**Hand-over after customer visit: motorized rotary positioning stage**

The customer supplies motion parts to builders of optical inspection machines and test rigs, who bolt them into their own equipment. They want a motorized rotary stage with a 100 mm round table, about 400 a year.

What it must do:
- Carry 15 kg, centred, and turn at 20 degrees/s against 2.5 N m.
- Move in steps of 0.005 degrees or finer, with no more than 0.03 degrees of lost motion on reversing.
- Stay where it is when the power goes off.
- Signal home and both ends of a travel of at least 300 degrees. Some users turn endlessly, so they must be able to cancel the end signals at the stage.
- Let a fitter turn the table by hand with the power off, and read its angle to one degree.

What it must fit:
- Below: M6 bolts on a 100 mm square, for 25 mm grid breadboards.
- On the table: M4 threads on a 50 mm circle and on a 50 mm square.
- Through the middle: a clear beam path of at least 13 mm.
- Room: 200 x 135 mm, 80 mm high. Mass: 3 kg at most.
- Driver and controller stand in the machine's cabinet, on 24 V. The customer wants a single plug at the stage.

It works indoors, dry and clean, at 10 to 35 °C. Grease must not get out, because there are optics nearby. Regreasing has to be possible with the stage bolted down.

This is a premium product: accuracy sells it, and cost comes second. We are a turning and milling shop with a good fitting bench. We cannot grind threads or gear teeth, and 400 a year will not pay for moulds or casting dies.

---

**What the brief means in numbers**

The payload presses down with 15 x 9.81 = 147 N. The drive must give 2.5 N m at 20 degrees/s, which is 3.3 rpm. It must also hold without power, and the axis must stay open for the beam.

**Turning, and staying put**

1. **A worm gear, 180:1.** A direct-drive motor has no backlash, but it needs a brake to hold without power and an encoder of 360 / 0.005 = 72,000 counts a turn. A spur train of this ratio needs several stages, each with play, and can be driven backwards. A single-start worm has a lead angle of atan(0.3 / 10) = 1.7 degrees. Even at a friction of 0.085 the friction angle is 4.9 degrees, so the table cannot drive it.

2. **A five-phase stepper.** Its 0.72 degree step gives 0.72 / 180 = 0.004 degrees at the table. In full steps, a two-phase motor's usual 1.8 degrees gives 0.01. It would need 360 teeth, and at module 0.3 that wheel is 108 mm across, wider than the table. The motor runs at 3.33 x 180 = 600 rpm.

3. **Module 0.3, worm 10 mm, wheel 54 mm.** The centre distance is 32 mm. Module 0.4 is stronger, but makes the wheel 72 mm and moves the worm out to 41 mm. At 2.5 N m the tooth force, which is also the worm's thrust, is 2.5 / 0.027 = 93 N. I estimate 65 MPa at the tooth roots, still to be tested. The wheel is throated, so its 5 mm face wraps 60 degrees of the worm.

4. **Torque in hand.** With poor lubrication (friction 0.17) the gear is about 14 % efficient. The motor should give about 0.15 N m at 600 rpm on 24 V, so the table gets 0.15 x 180 x 0.14 = 3.8 N m. A stall with good lubrication could reach 8.1 N m, or 8.1 / 0.027 = 300 N of thrust, and the load path is checked at that. The tooth roots rise to about 65 x 300 / 93 = 210 MPa, 0.6 of the bronze's yield, also to be tested. The wheel's 3 mm dowel, 11.5 mm off the axis, then sees 704 N, or 100 MPa in shear, without help from the press fit or screws.

**A low stage with an open middle**

5. **Motor beside the table, in line with the worm.** Beside the 63 mm bearing neck there is only 18.5 mm inside the table's circle, and the motor is 42 mm square. It therefore stands past the base's edge. The worm's axis is 22 mm above the bench, which leaves 1 mm under the motor.

6. **Both main bearings in one bore, above the wheel.** One bearing on each side of the wheel would put the seats in two pieces, aligned only through a pilot with 0.04 mm play. I use a matched back-to-back angular contact pair, 30 x 47 x 9. The bearings' centres are 11 mm apart, but their 25 degree load lines meet the axis 11 + 38.5 x tan 25° = 29 mm apart, which resists tilting. One bearing with 18 balls carries the payload at 147 / (18 x sin 25°) = 19 N a ball.

7. **Spacers ground to suit.** Two equal spacers keep the pair's preload. Their height also sets the wheel's throat level with the worm, within 0.02 mm. The price is that a new bearing pair needs new spacers.

8. **A hollow brass spindle.** It has a 15 mm bore. Its lower end carries the wheel on a press fit, 0.009 to 0.048 mm tight, so the wheel is centred without play.

**Taking out the lost motion**

9. **The worm has its own carrier, which slides.** Two pins hang from it into 4.5 mm holes in the base, and two M3 screws in the base's edge push them toward the wheel. The range is 0.25 mm either way. Four M4 screws then clamp the carrier from below. At a friction of 0.15, the 300 N stall thrust needs 500 N of clamping from each.

10. **The motor moves with the worm.** Its bracket is dowelled to the carrier, so setting the mesh does not spoil the alignment. A slit coupling takes up the rest and keeps thrust off the motor.

11. **Thrust at one end only.** A preloaded pair, 6 x 15 x 5, holds the worm at the motor end. One of its bearings bears 1200 N at rest, against 300 N in a stall. The far bearing may slide, with 0.3 mm under its flange. Over 60 mm and 15 K, aluminium outgrows steel by about 0.01 mm.

12. **A worm turned from hard bar.** We cannot grind a thread, and quenching a finished one would distort it. It is turned in steel that is already 450 HB, polished, and lapped with its own bronze wheel. The two stay a pair.

**Signals, hand and grease**

13. **One flag, two slotted sensors.** The sensors are 12 mm apart and the flag is 9 mm wide, at about 54 mm radius. That takes 21 / 54 rad = 22.3 degrees, leaving just over 337 between the limits. One sensor also gives home. A slide switch bridges both limits for endless turning.

14. **A damper that is also the knob.** It sits on the motor's rear shaft and calms the steps. One turn by hand moves the table 2 degrees. The scale ring has a tick at each degree and a dot at zero.

15. **Gap seals.** Gaps of 0.2 to 0.5 mm are to hold the grease without drag, and foam closes the joint round the mesh. A screw at the back opens a hole through which a syringe reaches the teeth. That grease does not reach the main pair and the thrust pair, which are open, so each has its own hole, shut by an M3 screw. The main pair's hole is at the back, above the first. It ends at the outer spacer, which has 0.5 mm of room all round and four 1 mm holes, so the grease comes in between the bearings. The thrust pair's hole is at the front. It leads through four holes in the retainer's nose to the pair's outer face, and the grease moves inward, toward the worm.

16. **One 12-pin socket.** It takes motor, sensors and earth. No wire crosses the turning joint, so endless turning twists nothing.

**How the pieces are made**

- Base, carrier, motor bracket, box frame: milled 6061-T6, black anodised. No moulds or dies are needed.
- Housing, table, scale ring, bearing cap: turned 6061-T6. Surfaces that must run true are cut in one chucking.
- Spindle, worm shaft, nuts, retainer, sleeve, spacers: turned; the shaft's journals, the sleeve and the spacers are also ground. Retainer and outer spacer are cross-drilled for grease.
- Wheel: phosphor bronze, turned, then hobbed from the recess that centres it.
- End plate, box cover, flag, gasket: laser cut; the cover is then bent.
- Sensor board: FR4, etched and soldered.
- Bought: motor, damper, coupling, bearings, sensors, socket, switch, dowels, screws.

**Assembly**

1. Measure the stack and grind the spacers. Fit bearings, spacers and cap in the housing.
2. Insert the spindle from above; fit the preload nut from below and lock it through the worm's opening at the front.
3. Draw on the lapped wheel and grease it.
4. Build the carrier with worm, bearings, nuts and gasket.
5. Join housing, carrier and base. Set the mesh at the tightest place of the turn, then clamp.
6. Add the motor with coupling, bracket and damper.
7. Fit the table with scale and flag, centred by dial gauge.
8. Fit the connector box. Socket and switch are soldered on the loose end plate first, which leaves two plugs and an earth ring to connect on the stage.

**Check against the brief**

- 15 kg: met. The ledge under the bearings is 2 mm thick, and 1.5 mm at the worm's opening. Even at 1.5 mm all round the payload would add only 147 / (π x 47 x 1.5) = 0.7 MPa in shear, where 6061-T6 yields at about 160 MPa. The cap screws' clamping loads the ledge more; their torque isn't set yet and must be worked out with it.
- 2.5 N m at 20 degrees/s: to be tested; 3.8 N m expected. The motor's torque at speed is an estimate and must be bought to.
- Step: met, 0.004 degrees.
- Lost motion: to be tested. The mesh is set to 0.005 mm of play at the tightest place, which is 0.01 degrees, but wheel run-out adds to it elsewhere. 0.03 degrees is 0.014 mm at the teeth, so run-out and heat may open the centre distance by 0.009 / (2 x tan 20°) = 0.012 mm. The wheel has no run-out tolerance yet and needs one within that.
- Holding without power: met, by friction.
- Travel between signals: met, about 337 degrees; endless with the limits cancelled. Home: met, from the near sensor in both cases.
- Hand turning: met. Reading to one degree: open. The ticks are there, but the scale has no numerals, so degrees must be counted from the dot. The scale ring must get numerals.
- Bolt and thread patterns: met. Beam path: met, 15 mm.
- Size: met for the stage itself, 179.5 x 120 x 70 mm. The cable's plug isn't shown to fit: the 200 mm leave 200 - 60 - 100 = 40 mm beyond the socket, to be compared with the plug's length and the cable's bend. Mass: met, 2.5 kg.
- 24 V and a single plug: met.
- 10 to 35 °C: the worm's float covers the carrier's growth; mesh play over that range is to be tested.
- Grease containment: to be tested. Regreasing in place: met, through one hole to the teeth and one to each open bearing pair. The worm's far bearing is shielded and keeps its own grease. The gap seals must be tested with the added grease.
- Cost: not costed.

Trade-offs I accept: there is no encoder, so lost steps show only at the next homing. The mesh can be reset only with the stage off the bench. Worm and wheel are replaced together.

design.py (build123d, millimetres) builds the pieces and their assembly, and ends with product, the parts list, where each made piece names the folder of its shop programs. Its other words: bodies: what moves as one, the first standing still; joins: how the copies of a body hold; joints: a tree, each at 0 in the pose drawn; after: joints that move first; holds_by: the pair that keeps a setting, or hand, or load; stops: copies that meet at the end of a range; couples: gears, screws, belts and cables; order: each copy with the way it comes from, and how far; show: about six seconds of the product at work; along: threaded on before the wire is fixed; carries: the load of its use; yearly: how many are made in a year; spec: the ratings, loads, sizes and flows of such a product; drives: what moves each axis; tools: tool points with their payload; harnesses: wires and cables with their ends, holds and runs, cut to length; tolerances: datums, sizes and fits that matter, by piece. Part 1 of 2:

FILE: design.py
"""Motorized rotary stage: a five-phase stepper turns a 100 mm table through a 180:1 worm gear."""

from math import acos, asin, atan, cos, degrees, pi, radians, sin, sqrt, tan

from build123d import *


# ---------------------------------------------------------------- standards
PITCH = {1.6: 0.35, 2: 0.4, 2.5: 0.45, 3: 0.5, 4: 0.7, 5: 0.8}  # ISO 261, coarse
CLEAR = {1.6: 1.8, 2: 2.4, 2.5: 2.9, 3: 3.4, 4: 4.5, 5: 5.5, 6: 6.6}  # ISO 273, medium
COUNTERBORE = {3: 6, 4: 8, 5: 10}
CAP_HEAD = {1.6: (3, 1.5), 3: (5.5, 2.5), 4: (7, 3), 5: (8.5, 4)}  # ISO 4762: head, key
PAN_HEAD = {2: (4, 1.6), 2.5: (5, 2.1), 3: (5.6, 2.4)}  # ISO 7045: head, height
LOW_HEAD = (7, 1.5)  # extra low, M4: head, height
SET_SCREW_KEY = {2.5: 1.3, 3: 1.5}  # ISO 4026
COUNTERSUNK_HEAD = {3: (6.72, 2), 4: (8.96, 2.5)}  # ISO 10642: head, key
WASHER_D, WASHER_T = 8, 0.8  # ISO 10644, captive on M4
CHIP_ROOM = 3  # pitches drilled past a blind thread
REAM_ROOM = 0.6  # drilled past a reamed depth
REAM_STOCK = 0.2
EDGE = 0.3  # broken edge
RING_EDGE = 0.2
LEAD_IN = 0.5
PILOT_PLAY = 0.04
PIN_PRESS = 0.02  # undersize reamer for m6 dowels
PIN_SLIP = 0.02  # oversize reamer, or across a slot's flanks
SLOT_RUN = 1  # straight flank of a dowel's radial slot: the pilot centres, the dowel only clocks
CROSS = (0, 90, 180, 270)

# ---------------------------------------------------------------- worm gear
MODULE = 0.3
TEETH = 180
PRESSURE_ANGLE = 20
BACKLASH = 0.01  # taken off the worm's thread; the mesh is set to half of it at the tightest place of the turn
WORM_PITCH_D = 10
WHEEL_PITCH_D = MODULE * TEETH
WORM_LEAD = pi * MODULE
LEAD_ANGLE = degrees(atan(MODULE / WORM_PITCH_D))  # 1.7 degrees: self-locking
WORM_TIP_D = WORM_PITCH_D + 2 * MODULE
WORM_ROOT_D = WORM_PITCH_D - 2.5 * MODULE
WORM_ROOT_W = WORM_LEAD / 2 + BACKLASH - 2.5 * MODULE * tan(radians(PRESSURE_ANGLE))
WORM_Y = -(WHEEL_PITCH_D + WORM_PITCH_D) / 2
WORM_Z = 22

# ---------------------------------------------------------------- base plate
BASE_W = 120
BASE_T = 8
BASE_CORNER = 3
BOLT_SQUARE = 100  # M6 on a 25 mm breadboard grid
BASE_BORE = 16
GROOVE_W = 7  # takes the housing's spigot
GROOVE_DEPTH = 2.5
ADJUSTER_X = 34
ADJUSTER_L = 22
ADJUSTER_SINK = 4.5
ADJUSTER_THREAD_Y = -43  # where the adjuster's thread begins
ADJUSTER_LOCK_Y = -46  # clear of the carrier's edge, for the key
ADJUSTER_LOCK_D = 2.5
ADJUSTER_LOCK_L = (BASE_T - 3) / 2  # flush with the base
MESH_PIN_Y, MESH_PIN_SEAT = WORM_Y, 4
OVERSIZE_D = 4.5  # carrier and motor shift as one in these to set the mesh
OVERSIZE_COUNTERBORE = 9
UNDER_SINK = 0.4  # screw heads stay this far inside the bench face
CARRIER_SINK = 4 + WASHER_T + UNDER_SINK
BRACKET_SINK = 5.4

# ---------------------------------------------------------------- housing (z = 0 on the base)
HOUSING_D = 112
HOUSING_H = 35.5
BEVEL = 6
HOUSING_FRONT = -22
TUBE_D = 63  # neck, wheel casing and spigot
TUBE_H = 44
TUBE_BLEND = 9
SPIGOT_H = 2
CAVITY_D = 58
CAVITY_H = 21
SHOULDER_D = 43
SEAT_Z = 23
WINDOW_H = 15  # the worm reaches the wheel here
WINDOW_W = 33
WINDOW_R = 3.5
WINDOW_FLAT_Y = -25.5
WINDOW_FLOOR_Y = -22.5
HOUSING_SCREW_R = 44
HOUSING_SCREW_ANGLES = (-15, 55, 125, 195)
HOUSING_THREAD = 11
DOWEL_D, DOWEL_L, DOWEL_ANGLE = 4, 10, 90
DOWEL_SEAT = 4.5
INDEX_DEPTH = 0.15  # the line that the scale is read by, down the bevel opposite the box
INDEX_MIDDLE = ((BEVEL - HOUSING_D) / 2, 0, HOUSING_H - BEVEL / 2)
GREASE_HOLE = (0, HOUSING_D / 2, WORM_Z - BASE_T)  # a syringe reaches the wheel's teeth from the far side
GREASE_THREAD, GREASE_SINK = 10, 0.2
GREASE_MOUTH_D = COUNTERSUNK_HEAD[4][0] + 2 * GREASE_SINK
BEARING_GREASE_SINK, BEARING_GREASE_THREAD = 5.1, 9.2  # M3; both bearing pairs' holes begin on a slope, spotted flat first
GREASE_PORT_D, GREASE_PORT_L = 1, 4  # through the outer spacer and the bearing retainer

# ---------------------------------------------------------------- main bearings, a matched pair of 7906 back to back
BEARING_BORE, BEARING_D, BEARING_W = 30, 47, 9
BEARING_INNER_D, BEARING_OUTER_BORE = 36, 41
BALL_D, BALLS = 4.8, 18
SPACER_H = 2  # both alike within 0.002, so that the pair keeps the preload that is ground into it
SPACER_FIT = 0.7  # they are ground to suit, up to this much higher, and set the wheel's throat level with the worm within 0.02
CAP_T = 3
CAP_BORE = 41
CAP_SCREW_R = 27
CAP_SCREW_ANGLES = (45, 135, 225, 315)
CAP_THREAD = 6.5
LOWER_BEARING_Z = BASE_T + SEAT_Z
UPPER_BEARING_Z = LOWER_BEARING_Z + BEARING_W + SPACER_H
BEARING_TOP = UPPER_BEARING_Z + BEARING_W
MAIN_GREASE_HOLE = (0, HOUSING_D / 2, SEAT_Z + BEARING_W + SPACER_H / 2)  # a syringe reaches the outer spacer
CAP_GAP = 0.4  # over the neck, so that the spigot clamps the outer rings at any width tolerance
CAP_Z = BASE_T + TUBE_H + CAP_GAP
CAP_SPIGOT = CAP_Z - BEARING_TOP
NUT_D, NUT_H, NUT_NOSE, NUT_PITCH = 40, 6, 0.5, 1
NUT_LOCK_Z = 2.5
NUT_PIN_D, NUT_PIN_DEPTH = 2.5, 3  # for a pin spanner
NUT_Z = LOWER_BEARING_Z - NUT_H

# ---------------------------------------------------------------- table, scale ring and flag
TABLE_D = 100
TABLE_T = 15
TABLE_TOP = 70
TABLE_Z = TABLE_TOP - TABLE_T
TABLE_EDGE = 1
TABLE_BORE = 16
TABLE_BORE_EDGE = 0.8
TABLE_WEB = 7.5
TABLE_SCREW_R = 15
WORK_HOLE_R = 25  # M4 on a 50 circle and on a 50 square
WORK_THREAD = 8
SCALE_SCREW_R = 38
HEAD_SINK = 0.6
SCALE_Z = 44
SCALE_H = 8
SCALE_BORE = TUBE_D + 1  # gap seal round the neck
SCALE_HUB_D = 82
SCALE_STEP = 1.5
SCALE_HUB_H = TABLE_Z + SCALE_STEP - SCALE_Z
SCALE_THREAD = 7.5
TICKS = ((30, 6), (10, 5), (5, 4), (1, 2.7))  # every so many degrees, length
TICK_DEPTH, TICK_ANGLE = 0.25, 60
ZERO_DOT_DEPTH = 1.5  # heads the zero tick, which stands at the index at home
FLAG_SCREW_R = 45
FLAG_TIP_R = 56
FLAG_T, FLAG_W = 1, 9
FLAG_HEEL_W, FLAG_HEEL_R = 18, 47  # the heel lies against the scale ring's hub

# ---------------------------------------------------------------- spindle and wheel
APERTURE = 15
FLANGE_D = 40
WHEEL_FACE = 5
WHEEL_D = 55.6  # over the throat's horns
WHEEL_SECTORS = 12
THROAT_R = WORM_PITCH_D / 2 - MODULE
WHEEL_HUB_D = 34
WHEEL_HUB_L = WORM_Z - BASE_T - 0.5  # ends in a gap seal over the base
WHEEL_PILOT_D, WHEEL_PILOT_H = 28.5, 3
WHEEL_PRESS, WHEEL_PILOT_BAND = 0.03, 0.018  # within H7/r7, drawn home by the wheel's screws: it is centred without play
WHEEL_SCREW_R = 11.5
WHEEL_GRIP = 6
WHEEL_THREAD = 7
THREAD_RELIEF_D, THREAD_RELIEF_W = 28.5, 2
WHEEL_SEAT = WHEEL_FACE / 2 - WHEEL_PILOT_H
SPINDLE_Z = WORM_Z + WHEEL_SEAT
SPINDLE_L = TABLE_TOP - TABLE_WEB - SPINDLE_Z
SPINDLE_THREAD = (NUT_Z - SPINDLE_Z, LOWER_BEARING_Z - SPINDLE_Z - THREAD_RELIEF_W / 2)
FLANGE_THREAD, FLANGE_CHIP_ROOM = 8.2, 2
KEY_PIN_D, KEY_PIN_L, KEY_PIN_ANGLE = 3, 8, 45

# ---------------------------------------------------------------- worm carrier and worm shaft
CARRIER_L = 77
CARRIER_GAP = 0.7  # to the housing
GASKET_T, GASKET_W, GASKET_INSET = 1, 60, 0.5  # shuts that gap round the mesh, squeezed by 30 %
GASKET_WINDOW = 76  # degrees
CARRIER_PAD_D = 106
CARRIER_RELIEF = 0.7  # shadow gap over the base
CARRIER_SCREW_X = (-24, -8, 8, 24)
CARRIER_SCREW_Y = -43
CARRIER_THREAD = 10
WORM_BEARING_BORE, WORM_BEARING_D, WORM_BEARING_W = 6, 13, 5  # F686ZZ, at the far end
WORM_FLANGE_D, WORM_FLANGE_T, WORM_INNER_D = 15, 1.1, 8.2
WORM_FLOAT = 0.3  # under its flange: it slides in its H7 seat as the carrier warms, and takes no thrust
WORM_BEARING_X = CARRIER_L / 2 + WORM_FLOAT + WORM_FLANGE_T  # outer face
THRUST_D, THRUST_W, THRUST_SEAT = 15, 5, 15  # a matched pair of 719/6 back to back, at the motor end
THRUST_INNER_D, THRUST_OUTER_BORE = 8.8, 12.2
THRUST_BALL_D, THRUST_BALLS = 2.4, 9
THRUST_X = CARRIER_L / 2 - THRUST_SEAT
RETAINER_X = THRUST_X + 2 * THRUST_W
RETAINER_L = WORM_BEARING_X - RETAINER_X  # it clamps the outer rings; the sleeve inside it, as long, clamps the inner ones
RETAINER_D, RETAINER_PITCH = 16, 0.5
RETAINER_NOSE, RETAINER_RECESS, RETAINER_THREAD = 2.1, 1.6, 4.2  # the nose still reaches a pair that is 0.5 narrow
RETAINER_BORE = WORM_INNER_D + 0.4  # gap seal round the sleeve
RETAINER_PIN_R, RETAINER_PIN_D, RETAINER_PIN_DEPTH = 6, 1.5, 2  # for a pin spanner
RETAINER_PORT_Z = 1  # grease passes the nose here, into the recess
THRUST_GREASE_REACH = 16.1
THRUST_GREASE_HOLE = (RETAINER_X + 0.7, WORM_Y - THRUST_GREASE_REACH, WORM_Z - BASE_T + 6)  # above the worm's axis, where the wall is thicker
WORM_L, WORM_TAPER = 18, 1
WORM_NECK_D = 9
WORM_SHOULDER_X = WORM_BEARING_X - WORM_BEARING_W  # at the far end
WORM_NUT_D, WORM_NUT_L, WORM_NUT_NOSE, WORM_NUT_PITCH = 15, 5.5, 0.5, 0.5
WORM_NUT_LOCK = (WORM_NUT_L + WORM_NUT_NOSE) / 2
WORM_NUT_PIN_D, WORM_NUT_PIN_DEPTH = 2, 2.5  # for a pin spanner
WORM_NUT_TURNS = (-20, 35)  # the near and the far nut's lock screw, above level
WORM_END_X = WORM_BEARING_X + WORM_NUT_L
WORM_RELIEF_D, WORM_RELIEF_W = 5.2, 1
WORM_STUB_X = 53
SHAFT_D = 5

# ---------------------------------------------------------------- coupling, bracket, motor (NEMA 17 face) and damper
COUPLING_X, COUPLING_D, COUPLING_L = 46.5, 13, 16
COUPLING_HUB = 5
COUPLING_RELIEF_D = 5.5  # between the hubs, so that the slit length flexes clear of both shafts
COUPLING_SCREW_R, COUPLING_SCREW_SEAT = 4.3, 2
MOTOR_W, MOTOR_CORNER = 42, 4.5
MOTOR_SCREW_SQUARE = 31
MOTOR_PILOT_D, MOTOR_PILOT_H = 22, 2
MOTOR_FRONT, MOTOR_STACK, MOTOR_REAR = 10, 16, 11.5
MOTOR_L = MOTOR_FRONT + MOTOR_STACK + MOTOR_REAR
MOTOR_THREAD = 4.5
MOTOR_SHAFT, MOTOR_REAR_SHAFT, MOTOR_FLAT = 11, 15, 0.5
STATOR_NOTCH = ((21, 13.5), (19, 14.3))  # half of a stepped corner
ROTOR_D, AIR_GAP, YOKE_BORE, POLES, POLE_W = 22, 0.1, 36, 10, 3
MOTOR_BEARING_D, MOTOR_BEARING_W, MOTOR_WALL = 16, 5, 6  # 625
TIE_SCREW_L, TIE_SCREW_SINK = 30, 2.6
RATING_PLATE_D, RATING_PLATE_T = 32, 0.2
MOTOR_SOCKET, MOTOR_PLUG = (6.4, 14, 8), (4.7, 12, 4.6)  # JST PH, 5 pins, mouth up on the far side of the rear cap
MOTOR_SOCKET_MOUTH = (-(MOTOR_W + MOTOR_SOCKET[0]) / 2, -4, MOTOR_SOCKET[1] / 2 - MOTOR_L)
BRACKET_T = 6
BRACKET_BORE = RETAINER_D + 1
RIB_W, RIB_T = 24, 3
FOOT_W, FOOT_L, FOOT_H = 16, (BASE_W - CARRIER_L) / 2, 7  # runs under the coupling and butts on the carrier
FOOT_SCREW_BACK = (6, 17)
FOOT_PIN_PITCH, FOOT_PIN_L, FOOT_PIN_HOLE = 10, 10, 6  # two dowels hold the motor in line with the worm
MOTOR_SCREW_GRIP = 2.5
MOTOR_X = BASE_W / 2 + BRACKET_T
DAMPER_D, DAMPER_W, DAMPER_L = 36, 9, 15
DAMPER_HUB_D, DAMPER_CORE_D, DAMPER_WALL = 13, 10.5, 1.5
DAMPER_RING = (22, DAMPER_D - 2 * DAMPER_WALL)
DAMPER_LOCK = 3
DAMPER_X = MOTOR_X + MOTOR_L + 1

# ---------------------------------------------------------------- connector box (x outward from the housing's flat, z up from its ledge)
BOX_ANGLE, BOX_R, BOX_Z = 10, 54.5, 24
FRAME_L, FRAME_W, FRAME_CORNER = 39, 28.8, 3
FRAME_FOOT_L = 12
FRAME_UNDER, FRAME_FLOOR, FRAME_END_TOP, FRAME_TOP = 12, 14.5, 17, 23.5
FRAME_GAP = 17  # between the arms
FRAME_STEP_X = 31
FRAME_WINDOWS = ((13, 19), (22, 46))  # the bridge between them takes the cable tie
FRAME_WINDOW_R = 2.5
FRAME_SCREW_Y, FRAME_SCREW_Z, FRAME_THREAD = 7.5, 6, 9.5
EARTH_SCREW = (7.5, FRAME_W / 2, 11)  # the ring terminal's seat and the frame's are masked from the anodising
EARTH_THREAD, EARTH_RING_T = 7, 0.8
BOARD_X, BOARD_Z = 8.3, 15  # its parts' side and lower edge
BOARD_W, BOARD_T = 28, 1.6
BOARD_SCREW_Y, BOARD_SCREW_Z, BOARD_HOLE = 11.3, 19, 2.2
SMALL_THREAD = 5.5
SENSOR_Y = 6
SENSOR_Z = 30.5
SENSOR_W, SENSOR_H, SENSOR_L, SENSOR_SLOT, SENSOR_SLOT_L = 6, 7.4, 10, 3, 7
SENSOR_PIN_PITCH, SENSOR_PIN_D, SENSOR_PIN_HOLE = (2.54, 4.4), 0.5, 0.8
PANEL_T = 2
PANEL_BOTTOM, PANEL_TOP = -5, 34.6
BOARD_H = PANEL_TOP - BOARD_Z  # a pressed cover lands on the edges of board and end plate, clear of the sensors
PANEL_SCREW_Y, PANEL_SCREW_Z = 11.3, 14
SOCKET_Z, SOCKET_THREAD_D, SOCKET_FLAT, SOCKET_PITCH = 9.7, 11, 4.8, 0.75  # Hirose HR10A-10R-12P
SOCKET_FLANGE_D, SOCKET_FLANGE_T, SOCKET_D, SOCKET_OUT, SOCKET_IN = 14.5, 2, 12, 6.5, 6
SOCKET_CUP_L, SOCKET_SPANNER = 2.5, 13
SWITCH_Z, SWITCH_SCREW_PITCH, SWITCH_TRAVEL = 24, 19, 3
SWITCH_BODY, SWITCH_EAR_T, SWITCH_KNOB, SWITCH_KNOB_L = (15, 7, 6), 1, 3.6, 6
SWITCH_LUG_PITCH, SWITCH_LUG_L = 4, 3
CUTOUT_PLAY = 0.2
COVER_X, COVER_L, COVER_W, COVER_T = 1, 41, 31, 1
COVER_TOP, COVER_H = 35.8, 18.8
COVER_BEND_R, COVER_CORNER = 1, 2
COVER_Y = (FRAME_W + 2 * COVER_T - COVER_W) / 2  # its far leg lies on the frame
COVER_SCREW_X, COVER_SCREW_Z = (18, 27), 20.5  # on the far side


def polar(radius, *angles):
    return [(radius * cos(radians(a)), radius * sin(radians(a))) for a in angles]


def slot_ends(radius, angle):
    """The two centres of a dowel's radial slot."""
    return polar(radius - SLOT_RUN / 2, angle) + polar(radius + SLOT_RUN / 2, angle)


def square(pitch):
    return [(x * pitch / 2, y * pitch / 2) for x, y in ((1, 1), (-1, 1), (-1, -1), (1, -1))]


def chamfered(*corners):
    """A turned contour from its corners (diameter, z) or (diameter, z, chamfer), as (radius, z) points."""
    points = [Vector(c[0] / 2, c[1]) for c in corners]
    contour = []
    for k, (point, corner) in enumerate(zip(points, corners)):
        beside = (points[k - 1], points[(k + 1) % len(points)])
        contour += [point + (p - point).normalized() * corner[2] for p in beside] if len(corner) > 2 else [point]
    return [(p.X, p.Y) for p in contour]


# ---------------------------------------------------------------- hole patterns
HOUSING_SCREWS = polar(HOUSING_SCREW_R, *HOUSING_SCREW_ANGLES)
HOUSING_DOWEL = polar(HOUSING_SCREW_R, DOWEL_ANGLE)
BASE_SLOT = slot_ends(HOUSING_SCREW_R, DOWEL_ANGLE)
CARRIER_SCREWS = [(x, CARRIER_SCREW_Y) for x in CARRIER_SCREW_X]
MESH_PINS = [(x, MESH_PIN_Y) for x in (-ADJUSTER_X, ADJUSTER_X)]
ADJUSTER_LOCKS = [(x, ADJUSTER_LOCK_Y) for x in (-ADJUSTER_X, ADJUSTER_X)]
ADJUSTERS = [(x, BASE_T / 2) for x in (-ADJUSTER_X, ADJUSTER_X)]
BRACKET_SCREWS = [(BASE_W / 2 - back, WORM_Y) for back in FOOT_SCREW_BACK]
FOOT_PINS = [(side * FOOT_PIN_PITCH / 2, BASE_T + FOOT_H / 2 - WORM_Z) for side in (-1, 1)]  # from the worm's axis
RETAINER_PINS = polar(RETAINER_PIN_R, 0, 180)
CAP_SCREWS = polar(CAP_SCREW_R, *CAP_SCREW_ANGLES)
NUT_PINS = polar((NUT_D + BEARING_BORE) / 4, *CAP_SCREW_ANGLES)
WORM_NUT_PINS = polar((WORM_NUT_D + WORM_BEARING_BORE) / 4, 90, 270)
TABLE_SCREWS = polar(TABLE_SCREW_R, *CROSS)
TABLE_PIN = polar(TABLE_SCREW_R, KEY_PIN_ANGLE)
TABLE_SLOT = slot_ends(TABLE_SCREW_R, KEY_PIN_ANGLE)
WORK_HOLES = polar(WORK_HOLE_R, *CROSS) + square(2 * WORK_HOLE_R)
SCALE_SCREWS = polar(SCALE_SCREW_R, *CROSS)
FLAG_SCREW = polar(FLAG_SCREW_R, 0)
TABLE_MOUTHS = ((WORK_HOLES + FLAG_SCREW, 4), (SCALE_SCREWS, COUNTERBORE[3]), (TABLE_SCREWS, COUNTERBORE[4]))
WHEEL_SCREWS = polar(WHEEL_SCREW_R, *CROSS)
WHEEL_PIN = polar(WHEEL_SCREW_R, KEY_PIN_ANGLE)
WHEEL_SLOT = slot_ends(WHEEL_SCREW_R, KEY_PIN_ANGLE)
MOTOR_SCREWS = square(MOTOR_SCREW_SQUARE)
FRAME_SCREWS = [(y, FRAME_SCREW_Z) for y in (-FRAME_SCREW_Y, FRAME_SCREW_Y)]
BOARD_SCREWS = [(y, BOARD_SCREW_Z - BOARD_Z) for y in (-BOARD_SCREW_Y, BOARD_SCREW_Y)]
SENSORS = [(y, SENSOR_Z - BOARD_Z) for y in (-SENSOR_Y, SENSOR_Y)]
SENSOR_PINS = [(x * SENSOR_PIN_PITCH[0], y * SENSOR_PIN_PITCH[1]) for x, y in square(1)]
PANEL_SCREWS = [(y, PANEL_SCREW_Z) for y in (-PANEL_SCREW_Y, PANEL_SCREW_Y)]
SWITCH_SCREWS = [(side * SWITCH_SCREW_PITCH / 2, SWITCH_Z) for side in (-1, 1)]
COVER_SCREWS = [(x, FRAME_W / 2, COVER_SCREW_Z) for x in COVER_SCREW_X]
SOCKET_PINS = polar(3, *range(150, 510, 40)) + polar(1.1, 150, 30, 270)

# ---------------------------------------------------------------- turned sections
HOUSING_SECTION = chamfered(
    (CAVITY_D, -SPIGOT_H, EDGE), (TUBE_D - PILOT_PLAY, -SPIGOT_H, LEAD_IN), (TUBE_D - PILOT_PLAY, 0), (HOUSING_D, 0, EDGE),
    (HOUSING_D, HOUSING_H, BEVEL), (TUBE_D, HOUSING_H), (TUBE_D, TUBE_H, EDGE), (BEARING_D, TUBE_H, LEAD_IN),
    (BEARING_D, SEAT_Z), (SHOULDER_D, SEAT_Z), (SHOULDER_D, CAVITY_H), (CAVITY_D, CAVITY_H))
CARRIER_SECTION = chamfered(
    (0, 0), (CARRIER_PAD_D, 0), (CARRIER_PAD_D, CARRIER_RELIEF), (HOUSING_D, CARRIER_RELIEF), (HOUSING_D, HOUSING_H, BEVEL), (0, HOUSING_H))
CAP_SECTION = chamfered(
    (CAP_BORE, -CAP_SPIGOT, EDGE), (BEARING_D - 0.1, -CAP_SPIGOT, EDGE), (BEARING_D - 0.1, 0), (TUBE_D, 0, EDGE),
    (TUBE_D, CAP_T, EDGE), (CAP_BORE, CAP_T, EDGE))
SPINDLE_SECTION = chamfered(
    (APERTURE, 0, EDGE), (WHEEL_PILOT_D + WHEEL_PRESS, 0, LEAD_IN), (WHEEL_PILOT_D + WHEEL_PRESS, SPINDLE_THREAD[0]),
    (BEARING_BORE, SPINDLE_THREAD[0] + 0.75), (BEARING_BORE, BEARING_TOP - SPINDLE_Z),
    (FLANGE_D - PILOT_PLAY, BEARING_TOP - SPINDLE_Z, LEAD_IN), (FLANGE_D - PILOT_PLAY, SPINDLE_L, LEAD_IN), (APERTURE, SPINDLE_L, LEAD_IN))
NUT_SECTION = chamfered(
    (BEARING_BORE, 0), (NUT_D, 0, EDGE), (NUT_D, NUT_H - NUT_NOSE, EDGE), (BEARING_INNER_D, NUT_H - NUT_NOSE),
    (BEARING_INNER_D, NUT_H), (BEARING_BORE, NUT_H))
WHEEL_SECTION = chamfered(
    (APERTURE, -WHEEL_HUB_L, EDGE), (WHEEL_HUB_D, -WHEEL_HUB_L, EDGE), (WHEEL_HUB_D, -WHEEL_FACE / 2),
    (WHEEL_D, -WHEEL_FACE / 2), (WHEEL_D, WHEEL_FACE / 2),
    (WHEEL_PILOT_D, WHEEL_FACE / 2, EDGE), (WHEEL_PILOT_D, WHEEL_SEAT), (APERTURE, WHEEL_SEAT, EDGE))
TABLE_SECTION = chamfered(
    (SCALE_HUB_D, 0, EDGE), (TABLE_D, 0, LEAD_IN), (TABLE_D, TABLE_T, TABLE_EDGE), (TABLE_BORE, TABLE_T, TABLE_BORE_EDGE),
    (TABLE_BORE, TABLE_T - TABLE_WEB), (FLANGE_D, TABLE_T - TABLE_WEB), (FLANGE_D, SCALE_STEP, LEAD_IN), (SCALE_HUB_D, SCALE_STEP))
SCALE_SECTION = chamfered(
    (SCALE_BORE, 0, LEAD_IN), (TABLE_D, 0), (TABLE_D, SCALE_H, LEAD_IN), (SCALE_HUB_D - PILOT_PLAY, SCALE_H),
    (SCALE_HUB_D - PILOT_PLAY, SCALE_HUB_H, LEAD_IN), (SCALE_BORE, SCALE_HUB_H, EDGE))
WORM_NUT_SECTION = chamfered(
    (WORM_BEARING_BORE, 0), (WORM_INNER_D, 0), (WORM_INNER_D, WORM_NUT_NOSE), (WORM_NUT_D, WORM_NUT_NOSE, EDGE),
    (WORM_NUT_D, WORM_NUT_L, EDGE), (WORM_BEARING_BORE, WORM_NUT_L))
RETAINER_SECTION = chamfered(
    (THRUST_OUTER_BORE, 0, RING_EDGE), (THRUST_D - 0.2, 0, RING_EDGE), (THRUST_D - 0.2, RETAINER_NOSE), (RETAINER_D, RETAINER_NOSE, EDGE),
    (RETAINER_D, RETAINER_L, EDGE), (RETAINER_BORE, RETAINER_L), (RETAINER_BORE, RETAINER_RECESS, RING_EDGE), (THRUST_OUTER_BORE, RETAINER_RECESS))
WORM_JOURNALS = ((-WORM_BEARING_X, -WORM_SHOULDER_X), (THRUST_X, WORM_BEARING_X))
WORM_RELIEFS = (-WORM_BEARING_X, -WORM_SHOULDER_X - WORM_RELIEF_W / 2, THRUST_X + WORM_RELIEF_W / 2, WORM_BEARING_X)
WORM_SECTION = chamfered(
    (0, -WORM_END_X), (WORM_BEARING_BORE, -WORM_END_X, LEAD_IN), (WORM_BEARING_BORE, WORM_JOURNALS[0][1]),
    (WORM_NECK_D, WORM_JOURNALS[0][1], LEAD_IN), (WORM_NECK_D, -WORM_L / 2 - WORM_TAPER), (WORM_TIP_D, -WORM_L / 2 + WORM_TAPER),
    (WORM_TIP_D, WORM_L / 2 - WORM_TAPER), (WORM_NECK_D, WORM_L / 2 + WORM_TAPER), (WORM_NECK_D, THRUST_X, LEAD_IN),
    (WORM_BEARING_BORE, THRUST_X), (WORM_BEARING_BORE, WORM_END_X - LEAD_IN), (SHAFT_D, WORM_END_X),
    (SHAFT_D, WORM_STUB_X, EDGE), (0, WORM_STUB_X))

UP = (Align.CENTER, Align.CENTER, Align.MIN)
DOWN = (Align.CENTER, Align.CENTER, Align.MAX)


# ---------------------------------------------------------------- features
def on_top(points, z):
    return [Pos(x, y, z) for x, y in points]


def from_below(points, z):
    return [Location((x, y, z), (180, 0, 0)) for x, y in points]


def facing(way, *points):
    """Places whose z axis points that way."""
    return [Plane(p, z_dir=way).location for p in points]


def around(radius, z):
    """Four places round a ring, z axes outward."""
    return [Rot(0, 0, a) * Pos(radius, 0, z) * Plane.YZ.location for a in CROSS]


def sink(diameter, depth):
    """A flat-bottomed hole down from each current location."""
    Cylinder(diameter / 2, depth, align=DOWN, mode=Mode.SUBTRACT)


def mouth(diameter, size=EDGE):
    """The chamfer at a hole's mouth."""
    Cone(diameter / 2, diameter / 2 + size, size, align=DOWN, mode=Mode.SUBTRACT)


def tapped(size, depth, room=CHIP_ROOM):
    """A blind tapped hole with its chip room."""
    sink(size, depth)
    sink(size - PITCH[size], depth + room * PITCH[size])


def reamed(diameter, depth):
    """A blind dowel hole."""
    sink(diameter, depth)
    sink(round(diameter - REAM_STOCK, 1), depth + REAM_ROOM)
    mouth(diameter)


def counterbored(size, head_depth, depth):
    sink(CLEAR[size], depth)
    sink(COUNTERBORE[size], head_depth)


def turned(section):
    """A section revolved about z."""
    with BuildPart() as blank:
        with BuildSketch(Plane.XZ):
            Polygon(*section, align=None)
        revolve(axis=Axis.Z)
    return blank.part


def ring(bore, diameter, z0, z1, edge=RING_EDGE):
    return turned(chamfered((bore, z0, edge), (diameter, z0, edge), (diameter, z1, edge), (bore, z1, edge)))


def octagon(width, corner):
    with BuildSketch() as plan:
        Rectangle(width, width)
        chamfer(plan.vertices(), corner)
    return plan.sketch


def dowel_slot(ends, pin_d, z):
    inner, outer = map(Vector, ends)
    with BuildSketch(Plane.XY.offset(z)) as plan:
        SlotCenterPoint((inner + outer) / 2, outer, pin_d + PIN_SLIP)
    return plan.sketch


def front_room(gap=0.0):
    """The plan of all that lies before the housing's front face and wheel casing."""
    with BuildSketch() as plan:
        with Locations((0, HOUSING_FRONT - gap)):
            Rectangle(BASE_W, BASE_W / 2, align=(Align.CENTER, Align.MAX))
        Circle(TUBE_D / 2 + gap, mode=Mode.SUBTRACT)
        fillet(plan.vertices().filter_by(lambda v: abs(v.X) < TUBE_D / 2), TUBE_BLEND - gap)
    return plan.sketch


def carrier_plan():
    with BuildSketch() as plan:
        add(front_room(CARRIER_GAP))
        Circle(HOUSING_D / 2, mode=Mode.INTERSECT)
        Rectangle(CARRIER_L, HOUSING_D + 2, mode=Mode.INTERSECT)
    return plan.sketch


def frame_plan():
    with BuildSketch() as plan:
        Rectangle(FRAME_L, FRAME_W, align=(Align.MIN, Align.CENTER))
        chamfer(plan.vertices().group_by(Axis.X)[0], FRAME_CORNER)
    return plan.sketch


def tick_length(angle):
    return next(length for step, length in TICKS if angle % step == 0)


# ---------------------------------------------------------------- made pieces
def make_base_plate():
    with BuildPart() as base:
        extrude(octagon(BASE_W, BASE_CORNER), BASE_T)
        chamfer(base.edges().group_by(Axis.Z)[-1], LEAD_IN)
        with BuildSketch(Plane.XY.offset(BASE_T)):
            Circle(TUBE_D / 2)
            Circle(TUBE_D / 2 - GROOVE_W, mode=Mode.SUBTRACT)
        extrude(amount=-GROOVE_DEPTH, mode=Mode.SUBTRACT)
        chamfer(base.edges().filter_by(GeomType.CIRCLE).group_by(Axis.Z)[-1].sort_by(SortBy.RADIUS)[-1], LEAD_IN)
        Hole(BASE_BORE / 2)
        with Locations(*on_top(square(BOLT_SQUARE), BASE_T)):
            Hole(CLEAR[6] / 2)
            mouth(CLEAR[6], LEAD_IN)
        extrude(dowel_slot(BASE_SLOT, DOWEL_D, BASE_T), -BASE_T, mode=Mode.SUBTRACT)
        chamfer(base.edges(Select.LAST).group_by(Axis.Z)[-1], EDGE)
        with Locations(*MESH_PINS, *CARRIER_SCREWS, *BRACKET_SCREWS):
            Hole(OVERSIZE_D / 2)
        with Locations(*from_below(CARRIER_SCREWS, 0)):
            sink(OVERSIZE_COUNTERBORE, CARRIER_SINK)
        with Locations(*from_below(HOUSING_SCREWS, 0)):
            counterbored(5, 5 + UNDER_SINK, BASE_T)
        with Locations(*from_below(BRACKET_SCREWS, 0)):
            sink(OVERSIZE_COUNTERBORE, BRACKET_SINK)
        with Locations(*ADJUSTER_LOCKS):
            Hole(ADJUSTER_LOCK_D / 2)
        with Locations(*facing((0, -1, 0), *[(x, -BASE_W / 2, z) for x, z in ADJUSTERS])):
            counterbored(3, ADJUSTER_SINK, BASE_W / 2 + ADJUSTER_THREAD_Y)
            sink(3, BASE_W / 2 + MESH_PIN_Y)
    return base.part


def make_housing():
    with BuildPart() as housing:
        add(turned(HOUSING_SECTION))
        extrude(front_room(), HOUSING_H, mode=Mode.SUBTRACT)
        with BuildSketch(Plane.XZ.offset(-WINDOW_FLAT_Y)):
            with Locations((0, WORM_Z - BASE_T)):
                Rectangle(TUBE_D, WINDOW_H)
        extrude(amount=TUBE_D, mode=Mode.SUBTRACT)
        with BuildSketch(Plane.XZ.offset(-WINDOW_FLOOR_Y)):
            with Locations((0, WORM_Z - BASE_T)):
                RectangleRounded(WINDOW_W, WINDOW_H, WINDOW_R)
        extrude(amount=TUBE_D, mode=Mode.SUBTRACT)
        box_face = Plane(Rot(0, 0, BOX_ANGLE) * Pos(BOX_R, 0, BOX_Z - BASE_T) * Plane.YZ.location)
        with BuildSketch(box_face):  # flat and ledge for the connector box
            Rectangle(TUBE_D, HOUSING_H, align=(Align.CENTER, Align.MIN))
        extrude(amount=BEVEL, mode=Mode.SUBTRACT)
        with Locations(box_face):
            with Locations(*FRAME_SCREWS):
                tapped(3, FRAME_THREAD)
        with Locations(*on_top(CAP_SCREWS, TUBE_H)):
            tapped(3, CAP_THREAD)
        with Locations(*from_below(HOUSING_SCREWS, 0)):
            tapped(5, HOUSING_THREAD)
        with Locations(*from_below(HOUSING_DOWEL, 0)):
            reamed(DOWEL_D - PIN_PRESS, DOWEL_SEAT)
        with Locations(*facing((0, 1, 0), GREASE_HOLE)):
            sink(4 - PITCH[4], HOUSING_D / 2)
            sink(4, GREASE_THREAD)
            mouth(4, (GREASE_MOUTH_D - 4) / 2)
        with Locations(*facing((0, 1, 0), MAIN_GREASE_HOLE)):
            sink(3 - PITCH[3], HOUSING_D / 2)
            sink(3, BEARING_GREASE_THREAD)
        with BuildSketch(Plane(INDEX_MIDDLE, x_dir=(0, 1, 0), z_dir=(1, 0, 1))):
            RegularPolygon(INDEX_DEPTH, 4)
        extrude(amount=BEVEL, both=True, mode=Mode.SUBTRACT)
    return housing.part


def make_worm_carrier():
    with BuildPart() as carrier:
        add(turned(CARRIER_SECTION))
        with BuildSketch(Plane.XY.offset(-1)):
            add(front_room(CARRIER_GAP))
            Rectangle(CARRIER_L, BASE_W, mode=Mode.INTERSECT)
        extrude(amount=TUBE_H, mode=Mode.INTERSECT)
        with Locations(Pos(0, 0, -BASE_T) * on_worm(-CARRIER_L / 2, -1)):
            sink(WORM_BEARING_D, CARRIER_L)
            mouth(WORM_BEARING_D)
        with Locations(Pos(0, 0, -BASE_T) * on_worm(CARRIER_L / 2)):
            sink(THRUST_D, THRUST_SEAT)
            sink(RETAINER_D - RETAINER_PITCH, CARRIER_L / 2 - RETAINER_X)
            sink(RETAINER_D, RETAINER_THREAD)
            with Locations((0, 0, RETAINER_X - CARRIER_L / 2)):
                mouth(THRUST_D, RING_EDGE)
            with Locations(*FOOT_PINS):
                reamed(KEY_PIN_D + PIN_SLIP, FOOT_PIN_HOLE)
        with Locations(*from_below(CARRIER_SCREWS, 0)):
            tapped(4, CARRIER_THREAD)
        with Locations(*from_below(MESH_PINS, 0)):
            reamed(DOWEL_D - PIN_PRESS, MESH_PIN_SEAT)
        with Locations(*facing((0, -1, 0), THRUST_GREASE_HOLE)):
            sink(3 - PITCH[3], THRUST_GREASE_REACH)
            sink(3, BEARING_GREASE_THREAD)
    return carrier.part


def make_carrier_gasket():
    """Self-adhesive closed-cell nitrile foam, as it lies on the carrier's back."""
    with BuildPart() as gasket:
        with BuildSketch(Plane.XY.offset(GASKET_INSET)):
            add(front_room(CARRIER_GAP - GASKET_T))
            add(front_room(CARRIER_GAP), mode=Mode.SUBTRACT)
            Rectangle(GASKET_W, HOUSING_D, mode=Mode.INTERSECT)
        extrude(amount=HOUSING_H - 2 * GASKET_INSET)
        with BuildSketch(Plane.XZ.rotated((0, 0, -90 - GASKET_WINDOW / 2))):
            with Locations((TUBE_D / 2, WORM_Z - BASE_T)):
                Rectangle(4 * GASKET_T, WINDOW_H)
        revolve(axis=Axis.Z, revolution_arc=GASKET_WINDOW, mode=Mode.SUBTRACT)
    return gasket.part


def make_bearing_retainer():
    with BuildPart() as retainer:
        add(turned(RETAINER_SECTION))
        with Locations(*on_top(RETAINER_PINS, RETAINER_L)):
            sink(RETAINER_PIN_D, RETAINER_PIN_DEPTH)
        with Locations(*around(THRUST_D / 2, RETAINER_PORT_Z)):
            sink(GREASE_PORT_D, GREASE_PORT_L)
    return retainer.part


WORM_SLEEVE = (WORM_BEARING_BORE + PIN_SLIP, WORM_INNER_D)


def make_worm_sleeve():
    return ring(*WORM_SLEEVE, 0, RETAINER_L)


def make_bearing_cap():
    with BuildPart() as cap:
        add(turned(CAP_SECTION))
        with Locations(*on_top(CAP_SCREWS, CAP_T)):
            CounterSinkHole(CLEAR[3] / 2, COUNTERSUNK_HEAD[3][0] / 2, counter_sink_angle=90)
    return cap.part


INNER_SPACER = (BEARING_BORE + 0.1, BEARING_INNER_D)
OUTER_SPACER = (BEARING_OUTER_BORE, BEARING_D - 1)  # grease runs round it to its four holes


def make_inner_spacer():
    return ring(*INNER_SPACER, 0, SPACER_H)


def make_outer_spacer():
    with BuildPart() as spacer:
        add(ring(*OUTER_SPACER, 0, SPACER_H))
        with Locations(*around(BEARING_D / 2, SPACER_H / 2)):
            sink(GREASE_PORT_D, GREASE_PORT_L)
    return spacer.part


def make_spindle():
    with BuildPart() as spindle:
        add(turned(SPINDLE_SECTION))
        with BuildSketch(Plane.XZ):
            with Locations((THREAD_RELIEF_D / 2, SPINDLE_THREAD[1])):
                Rectangle(THREAD_RELIEF_W, THREAD_RELIEF_W, align=Align.MIN)
        revolve(axis=Axis.Z, mode=Mode.SUBTRACT)
        with Locations(*on_top(TABLE_SCREWS, SPINDLE_L)):
            tapped(4, FLANGE_THREAD, room=FLANGE_CHIP_ROOM)
        with Locations(*from_below(WHEEL_SCREWS, 0)):
            tapped(3, WHEEL_THREAD)
        with Locations(*on_top(TABLE_PIN, SPINDLE_L), *from_below(WHEEL_PIN, 0)):
            reamed(KEY_PIN_D - PIN_PRESS, DOWEL_SEAT)
    return spindle.part


def make_preload_nut():
    with BuildPart() as nut:
        add(turned(NUT_SECTION))
        with Locations(*from_below(NUT_PINS, 0)):
            sink(NUT_PIN_D, NUT_PIN_DEPTH)
        with Locations(*facing((0, -1, 0), (0, -NUT_D / 2, NUT_LOCK_Z))):
            sink(3, NUT_D / 2)
    return nut.part


def round_worm(radius, z):
    """The wheel's radius at height z, on a circle about the worm's axis."""
    return -WORM_Y - sqrt(radius**2 - z**2)


def tooth_gap(z):
    """One gap of the wheel at height z: the involute that the worm's section there rolls out."""
    pitch_r, worm_r = WHEEL_PITCH_D / 2, WORM_PITCH_D / 2
    wrap = asin(z / worm_r)
    alpha = atan(tan(radians(PRESSURE_ANGLE)) * cos(wrap))
    middle = (180 + degrees(wrap)) / TEETH
    half = (WORM_LEAD / 4 - (round_worm(worm_r, z) - pitch_r) * tan(alpha)) / pitch_r

    def flank(side):
        for depth in (1.25 * MODULE, 0, -1.25 * MODULE):
            r = round_worm(worm_r + depth, z)
            roll = acos(pitch_r * cos(alpha) / r)
            yield polar(r, middle + side * degrees(half + tan(roll) - roll - tan(alpha) + alpha))[0]

    left, right = list(flank(1)), list(flank(-1))
    with BuildSketch(Plane.XY.offset(z)) as gap:
        with BuildLine():
            ThreePointArc(*right)
            Line(right[2], left[2])
            ThreePointArc(*left[::-1])
            Line(left[0], right[0])
        make_face()
    return gap.sketch


def make_worm_wheel():
    """Throated: the teeth wrap 60 degrees of the worm and touch it along lines."""
    with BuildPart() as gap:
        loft([tooth_gap(k / 2 * (WHEEL_FACE / 2 + 0.1)) for k in range(-2, 3)])
    with BuildPart() as sector:
        with BuildSketch(Plane.XZ):
            Polygon(*WHEEL_SECTION, align=None)
            with Locations((-WORM_Y, 0)):
                Circle(THROAT_R, mode=Mode.SUBTRACT)
        revolve(axis=Axis.Z, revolution_arc=360 / WHEEL_SECTORS)
        with PolarLocations(0, TEETH // WHEEL_SECTORS, angular_range=360 / WHEEL_SECTORS):
            add(gap.part, mode=Mode.SUBTRACT)
    with BuildPart() as wheel:
        with PolarLocations(0, WHEEL_SECTORS):
            add(sector.part)
        with Locations(*from_below(WHEEL_SCREWS, -WHEEL_HUB_L)):
            counterbored(3, WHEEL_HUB_L + WHEEL_SEAT - WHEEL_GRIP, WHEEL_HUB_L + WHEEL_SEAT)
        extrude(dowel_slot(WHEEL_SLOT, KEY_PIN_D, WHEEL_SEAT), -DOWEL_SEAT, mode=Mode.SUBTRACT)
        chamfer(wheel.edges(Select.LAST).group_by(Axis.Z)[-1], EDGE)
    return wheel.part


WORM_PHASE = -WORM_LEAD / 4  # the groove crosses +x here, and faces the wheel at the worm's middle


def make_worm_shaft():
    """The thread is finish-turned in bar that is already hard, then polished and lapped, not ground"""
    rise = 2.5 * MODULE
    flare = WORM_ROOT_W / 2 + rise * tan(radians(PRESSURE_ANGLE))
    root = WORM_ROOT_D / 2
    with BuildPart() as groove:
        with BuildLine() as path:
            Helix(WORM_LEAD, WORM_LEAD, root)
        with BuildSketch(Plane.XZ):
            Polygon((root, -WORM_ROOT_W / 2), (root + rise, -flare), (root + rise, flare), (root, WORM_ROOT_W / 2), align=None)
        sweep(path=path.line, is_frenet=True)
    turns = round(WORM_L / 2 / WORM_LEAD) + 1
    with BuildPart() as worm:
        add(turned(WORM_SECTION))
        with BuildSketch(Plane.XZ):  # run-outs for the thread tool and the grinding wheel
            with Locations(*[(WORM_RELIEF_D / 2, z) for z in WORM_RELIEFS]):
                Rectangle(WORM_RELIEF_W, WORM_RELIEF_W, align=(Align.MIN, Align.CENTER))
        revolve(axis=Axis.Z, mode=Mode.SUBTRACT)
        for turn in range(-turns, turns):
            with Locations((0, 0, WORM_PHASE + turn * WORM_LEAD)):
                add(groove.part, mode=Mode.SUBTRACT, clean=False)
    return worm.part


def make_worm_nut():
    with BuildPart() as nut:
        add(turned(WORM_NUT_SECTION))
        with Locations(*facing((1, 0, 0), (WORM_NUT_D / 2, 0, WORM_NUT_LOCK))):
            sink(3, WORM_NUT_D / 2)
        with Locations(*on_top(WORM_NUT_PINS, WORM_NUT_L)):
            sink(WORM_NUT_PIN_D, WORM_NUT_PIN_DEPTH)
    return nut.part


def make_table():
    with BuildPart() as table:
        add(turned(TABLE_SECTION))
        with Locations(*on_top(TABLE_SCREWS, TABLE_T)):
            counterbored(4, 4 + HEAD_SINK, TABLE_T)
        with Locations(*on_top(SCALE_SCREWS, TABLE_T)):
            counterbored(3, 3 + HEAD_SINK, TABLE_T)
        with Locations(*on_top(WORK_HOLES, TABLE_T)):
            tapped(4, WORK_THREAD)
        with Locations(*FLAG_SCREW):
            Hole(4 / 2)
        for holes, diameter in TABLE_MOUTHS:
            with Locations(*on_top(holes, TABLE_T)):
                mouth(diameter, RING_EDGE)
        extrude(dowel_slot(TABLE_SLOT, KEY_PIN_D, TABLE_T - TABLE_WEB), DOWEL_SEAT, mode=Mode.SUBTRACT)
        chamfer(table.edges(Select.LAST).group_by(Axis.Z)[0], EDGE)
    return table.part


def make_scale_ring():
    half = 2 * TICK_DEPTH * tan(radians(TICK_ANGLE / 2))
    with BuildPart() as scale_ring:
        add(turned(SCALE_SECTION))
        with Locations(*on_top(SCALE_SCREWS, SCALE_HUB_H)):
            tapped(3, SCALE_THREAD)
        for _, length in TICKS:
            with BuildSketch():
                with Locations(*[Rot(0, 0, a) * Pos(TABLE_D / 2, 0) for a in range(360) if tick_length(a) == length]):
                    Polygon((-TICK_DEPTH, 0), (TICK_DEPTH, -half), (TICK_DEPTH, half), align=None)
            extrude(amount=length, mode=Mode.SUBTRACT)
        with Locations(*facing((-1, 0, 0), (-TABLE_D / 2, 0, tick_length(0)))):
            Cone(0, ZERO_DOT_DEPTH * tan(radians(TICK_ANGLE / 2)), ZERO_DOT_DEPTH, align=DOWN, mode=Mode.SUBTRACT)
    return scale_ring.part


def make_home_flag():
    with BuildPart() as flag:
        with BuildSketch() as plan:
            Rectangle(FLAG_TIP_R, FLAG_W, align=(Align.MIN, Align.CENTER))
            Rectangle(FLAG_HEEL_R, FLAG_HEEL_W, align=(Align.MIN, Align.CENTER))
            Circle(SCALE_HUB_D / 2, mode=Mode.SUBTRACT, align=Align.CENTER)
            fillet(plan.vertices().filter_by(lambda v: v.X > FLAG_SCREW_R), 1)
            with Locations(*FLAG_SCREW):
                Circle(CLEAR[4] / 2, mode=Mode.SUBTRACT)
        extrude(amount=FLAG_T)
    return flag.part


BRACKET_SEAT = BASE_T - WORM_Z  # rib and foot stand on the base here


def make_motor_bracket():
    """z along the motor's shaft, from the motor's face; y up."""
    with BuildPart() as bracket:
        extrude(octagon(MOTOR_W, MOTOR_CORNER), BRACKET_T)
        for width, height, length in ((RIB_W, MOTOR_W / 2 - BRACKET_SEAT, RIB_T), (FOOT_W, FOOT_H, FOOT_L)):
            with Locations((0, BRACKET_SEAT, BRACKET_T)):
                Box(width, height, length, align=(Align.CENTER, Align.MIN, Align.MIN))
        Hole(BRACKET_BORE / 2)
        with Locations(*from_below([(0, 0)], 0)):
            sink(MOTOR_PILOT_D, MOTOR_PILOT_H + LEAD_IN)
            mouth(MOTOR_PILOT_D)
        with Locations(*on_top(MOTOR_SCREWS, BRACKET_T)):
            counterbored(3, BRACKET_T - MOTOR_SCREW_GRIP, BRACKET_T)
        with Locations(*facing((0, -1, 0), *FOOT_SCREWS)):
            sink(4, FOOT_H)
        with Locations(*on_top(FOOT_PINS, BRACKET_T + FOOT_L)):
            reamed(KEY_PIN_D - PIN_PRESS, DOWEL_SEAT)
    return bracket.part


FOOT_SCREWS = [(0, BRACKET_SEAT, BRACKET_T + back) for back in FOOT_SCREW_BACK]

def make_box_frame():
    with BuildPart() as frame:
        with BuildSketch(Plane.XZ):
            Polygon((0, 0), (FRAME_FOOT_L, 0), (FRAME_FOOT_L, FRAME_UNDER), (FRAME_L, FRAME_UNDER), (FRAME_L, FRAME_END_TOP),
                    (FRAME_STEP_X, FRAME_END_TOP), (FRAME_STEP_X, FRAME_TOP), (BOARD_X, FRAME_TOP), (BOARD_X, FRAME_FLOOR),
                    (0, FRAME_FLOOR), align=None)
        extrude(amount=FRAME_W / 2, both=True)
        extrude(frame_plan(), FRAME_TOP, mode=Mode.INTERSECT)
        with Locations((0, 0, FRAME_FLOOR)):
            Box(FRAME_L, FRAME_GAP, FRAME_TOP, align=(Align.MIN, Align.CENTER, Align.MIN), mode=Mode.SUBTRACT)
        with BuildSketch():
            for start, end in FRAME_WINDOWS:
                with Locations(((start + end) / 2, 0)):
                    RectangleRounded(end - start, FRAME_GAP, FRAME_WINDOW_R)
        extrude(amount=FRAME_TOP, mode=Mode.SUBTRACT)
        with Locations(Plane.YZ.offset(FRAME_FOOT_L)):
            with Locations(*FRAME_SCREWS):
                sink(CLEAR[3], FRAME_FOOT_L)
        with Locations(*facing((0, 1, 0), EARTH_SCREW)):
            tapped(3, EARTH_THREAD)
        with Locations(*facing((1, 0, 0), *[(FRAME_L, y, z) for y, z in PANEL_SCREWS]),
                       *facing((-1, 0, 0), *[(BOARD_X, y, BOARD_SCREW_Z) for y, _ in BOARD_SCREWS])):
            tapped(2, SMALL_THREAD)
        with Locations(*facing((0, 1, 0), *COVER_SCREWS)):
            sink(2.5, FRAME_W / 2)
    return frame.part


def make_end_plate():
    with BuildPart() as plate:
        with BuildSketch():
            with Locations((0, (PANEL_TOP + PANEL_BOTTOM) / 2)):
                RectangleRounded(FRAME_W, PANEL_TOP - PANEL_BOTTOM, COVER_BEND_R)
            with Locations(*PANEL_SCREWS, *SWITCH_SCREWS):
                Circle(CLEAR[2] / 2, mode=Mode.SUBTRACT)
            with Locations((0, SWITCH_Z)):
                Rectangle(SWITCH_KNOB + SWITCH_TRAVEL + 4 * CUTOUT_PLAY, SWITCH_KNOB + 4 * CUTOUT_PLAY, mode=Mode.SUBTRACT)
            with Locations((0, SOCKET_Z)):
                add(socket_neck(CUTOUT_PLAY / 2), mode=Mode.SUBTRACT)
        extrude(amount=PANEL_T)
    return plate.part


def make_box_cover():
    """x from its inner end, z = 0 on its top."""
    with BuildPart() as cover:
        with BuildSketch(Plane.YZ):
            RectangleRounded(COVER_W, 2 * COVER_H, COVER_BEND_R + COVER_T, align=(Align.CENTER, Align.MAX))
            with Locations((0, -COVER_T)):
                RectangleRounded(COVER_W - 2 * COVER_T, 2 * COVER_H, COVER_BEND_R, align=(Align.CENTER, Align.MAX), mode=Mode.SUBTRACT)
            Rectangle(2 * COVER_W, 2 * COVER_H, mode=Mode.INTERSECT)
        extrude(amount=COVER_L)
        fillet(cover.edges().filter_by(Axis.Y).group_by(Axis.Z)[0].group_by(Axis.X)[0], COVER_CORNER)
        with Locations(*facing((0, 1, 0), *[(x - COVER_X, COVER_W / 2, COVER_SCREW_Z - COVER_TOP) for x in COVER_SCREW_X])):
            sink(CLEAR[2.5], COVER_T)
    return cover.part


def make_sensor_board():
    with BuildPart() as board:
        with BuildSketch():
            RectangleRounded(BOARD_W, BOARD_H, 1, align=(Align.CENTER, Align.MIN))
            with Locations(*BOARD_SCREWS):
                Circle(BOARD_HOLE / 2, mode=Mode.SUBTRACT)
            with Locations(*SENSORS):
                with Locations(*SENSOR_PINS):
                    Circle(SENSOR_PIN_HOLE / 2, mode=Mode.SUBTRACT)
        extrude(amount=BOARD_T)
    return board.part


# ---------------------------------------------------------------- bought: bearings
MAIN_TRACK = (BEARING_W, (BEARING_BORE + BEARING_D) / 4, BALL_D)
THRUST_TRACK = (THRUST_W, (WORM_BEARING_BORE + THRUST_D) / 4, THRUST_BALL_D)


def race(bore, diameter, edge, width, track_r, ball_d):
    """Both shoulders at full height, where an angular contact ring has one relieved"""
    with BuildPart() as grooved:
        add(ring(bore, diameter, 0, width, edge))
        with Locations((0, 0, width / 2)):
            Torus(track_r, ball_d / 2 + 0.05, mode=Mode.SUBTRACT)
    return grooved.part


def caged_balls(count, width, track_r, ball_d):
    with BuildPart() as balls:
        with Locations((0, 0, width / 2)):
            Cylinder(track_r + ball_d / 8, ball_d / 2)  # the cage
            Cylinder(track_r - ball_d / 8, ball_d / 2, mode=Mode.SUBTRACT)
            with PolarLocations(track_r, count, start_angle=180 / count):
                Sphere(ball_d / 2)
    return balls.part


def make_main_bearing_outer_ring():
    return race(BEARING_OUTER_BORE, BEARING_D, EDGE, *MAIN_TRACK)


def make_main_bearing_inner_ring():
    return race(BEARING_BORE, BEARING_INNER_D, EDGE, *MAIN_TRACK)


def make_main_bearing_balls():
    return caged_balls(BALLS, *MAIN_TRACK)


def make_thrust_bearing_outer_ring():
    return race(THRUST_OUTER_BORE, THRUST_D, RING_EDGE, *THRUST_TRACK)


def make_thrust_bearing_inner_ring():
    return race(WORM_BEARING_BORE, THRUST_INNER_D, RING_EDGE, *THRUST_TRACK)


def make_thrust_bearing_balls():
    return caged_balls(THRUST_BALLS, *THRUST_TRACK)


def make_worm_bearing_outer_ring():
    """z = 0 at the flange's outer face; shields and balls are drawn with it."""
    bore = WORM_INNER_D + 0.2
    return turned(chamfered((bore, 0.3), (WORM_BEARING_D - 1.6, 0.3), (WORM_BEARING_D - 1.6, 0), (WORM_FLANGE_D, 0, 0.1),
                            (WORM_FLANGE_D, WORM_FLANGE_T), (WORM_BEARING_D, WORM_FLANGE_T), (WORM_BEARING_D, WORM_BEARING_W, 0.2),
                            (WORM_BEARING_D - 1.6, WORM_BEARING_W), (WORM_BEARING_D - 1.6, WORM_BEARING_W - 0.3), (bore, WORM_BEARING_W - 0.3)))


def make_worm_bearing_inner_ring():
    return ring(WORM_BEARING_BORE, WORM_INNER_D, 0, WORM_BEARING_W)


# ---------------------------------------------------------------- bought: motor (z = 0 on its face, shaft toward +z), coupling, damper
def motor_cap(z, length, inward):
    """An end cap whose outer face lies at z, hollowed for the coils and a bearing."""
    with BuildPart() as cap:
        with BuildSketch(Plane.XY.offset(z)):
            add(octagon(MOTOR_W, MOTOR_CORNER))
        extrude(amount=inward * length)
        chamfer(cap.edges().filter_by(Plane.XY), EDGE)
        with Locations(*facing((0, 0, inward), (0, 0, z + inward * length))):
            sink(YOKE_BORE, length - MOTOR_WALL)
            sink(MOTOR_BEARING_D, length - MOTOR_WALL + MOTOR_BEARING_W)
    return cap.part


def make_motor_front_cap():
    with BuildPart() as cap:
        add(motor_cap(0, MOTOR_FRONT, -1))
        Cylinder((MOTOR_PILOT_D - PILOT_PLAY) / 2, MOTOR_PILOT_H, align=UP)
        chamfer(cap.edges().sort_by(Axis.Z)[-1], EDGE)
        Hole(SHAFT_D / 2 + 0.5)
        with Locations(*MOTOR_SCREWS):
            Hole(3 / 2)
    return cap.part


def make_motor_rear_cap():
    with BuildPart() as cap:
        add(motor_cap(-MOTOR_L, MOTOR_REAR, 1))
        Hole(SHAFT_D / 2 + 0.5)
        with Locations(*from_below(MOTOR_SCREWS, -MOTOR_L)):
            sink(3, MOTOR_REAR)
            sink(6.4, TIE_SCREW_SINK)
    return cap.part


def make_motor_socket():
    with BuildPart() as socket:
        with Locations(Location(MOTOR_SOCKET_MOUTH, (-90, 0, 0))):
            Box(*MOTOR_SOCKET, align=DOWN)
            Box(*MOTOR_PLUG, align=DOWN, mode=Mode.SUBTRACT)
            with Locations((-MOTOR_PLUG[0] / 2, 0, 0)):  # the keyway
                Box(MOTOR_PLUG[0], MOTOR_PLUG[1] / 2, MOTOR_PLUG[2], align=DOWN, mode=Mode.SUBTRACT)
    return socket.part
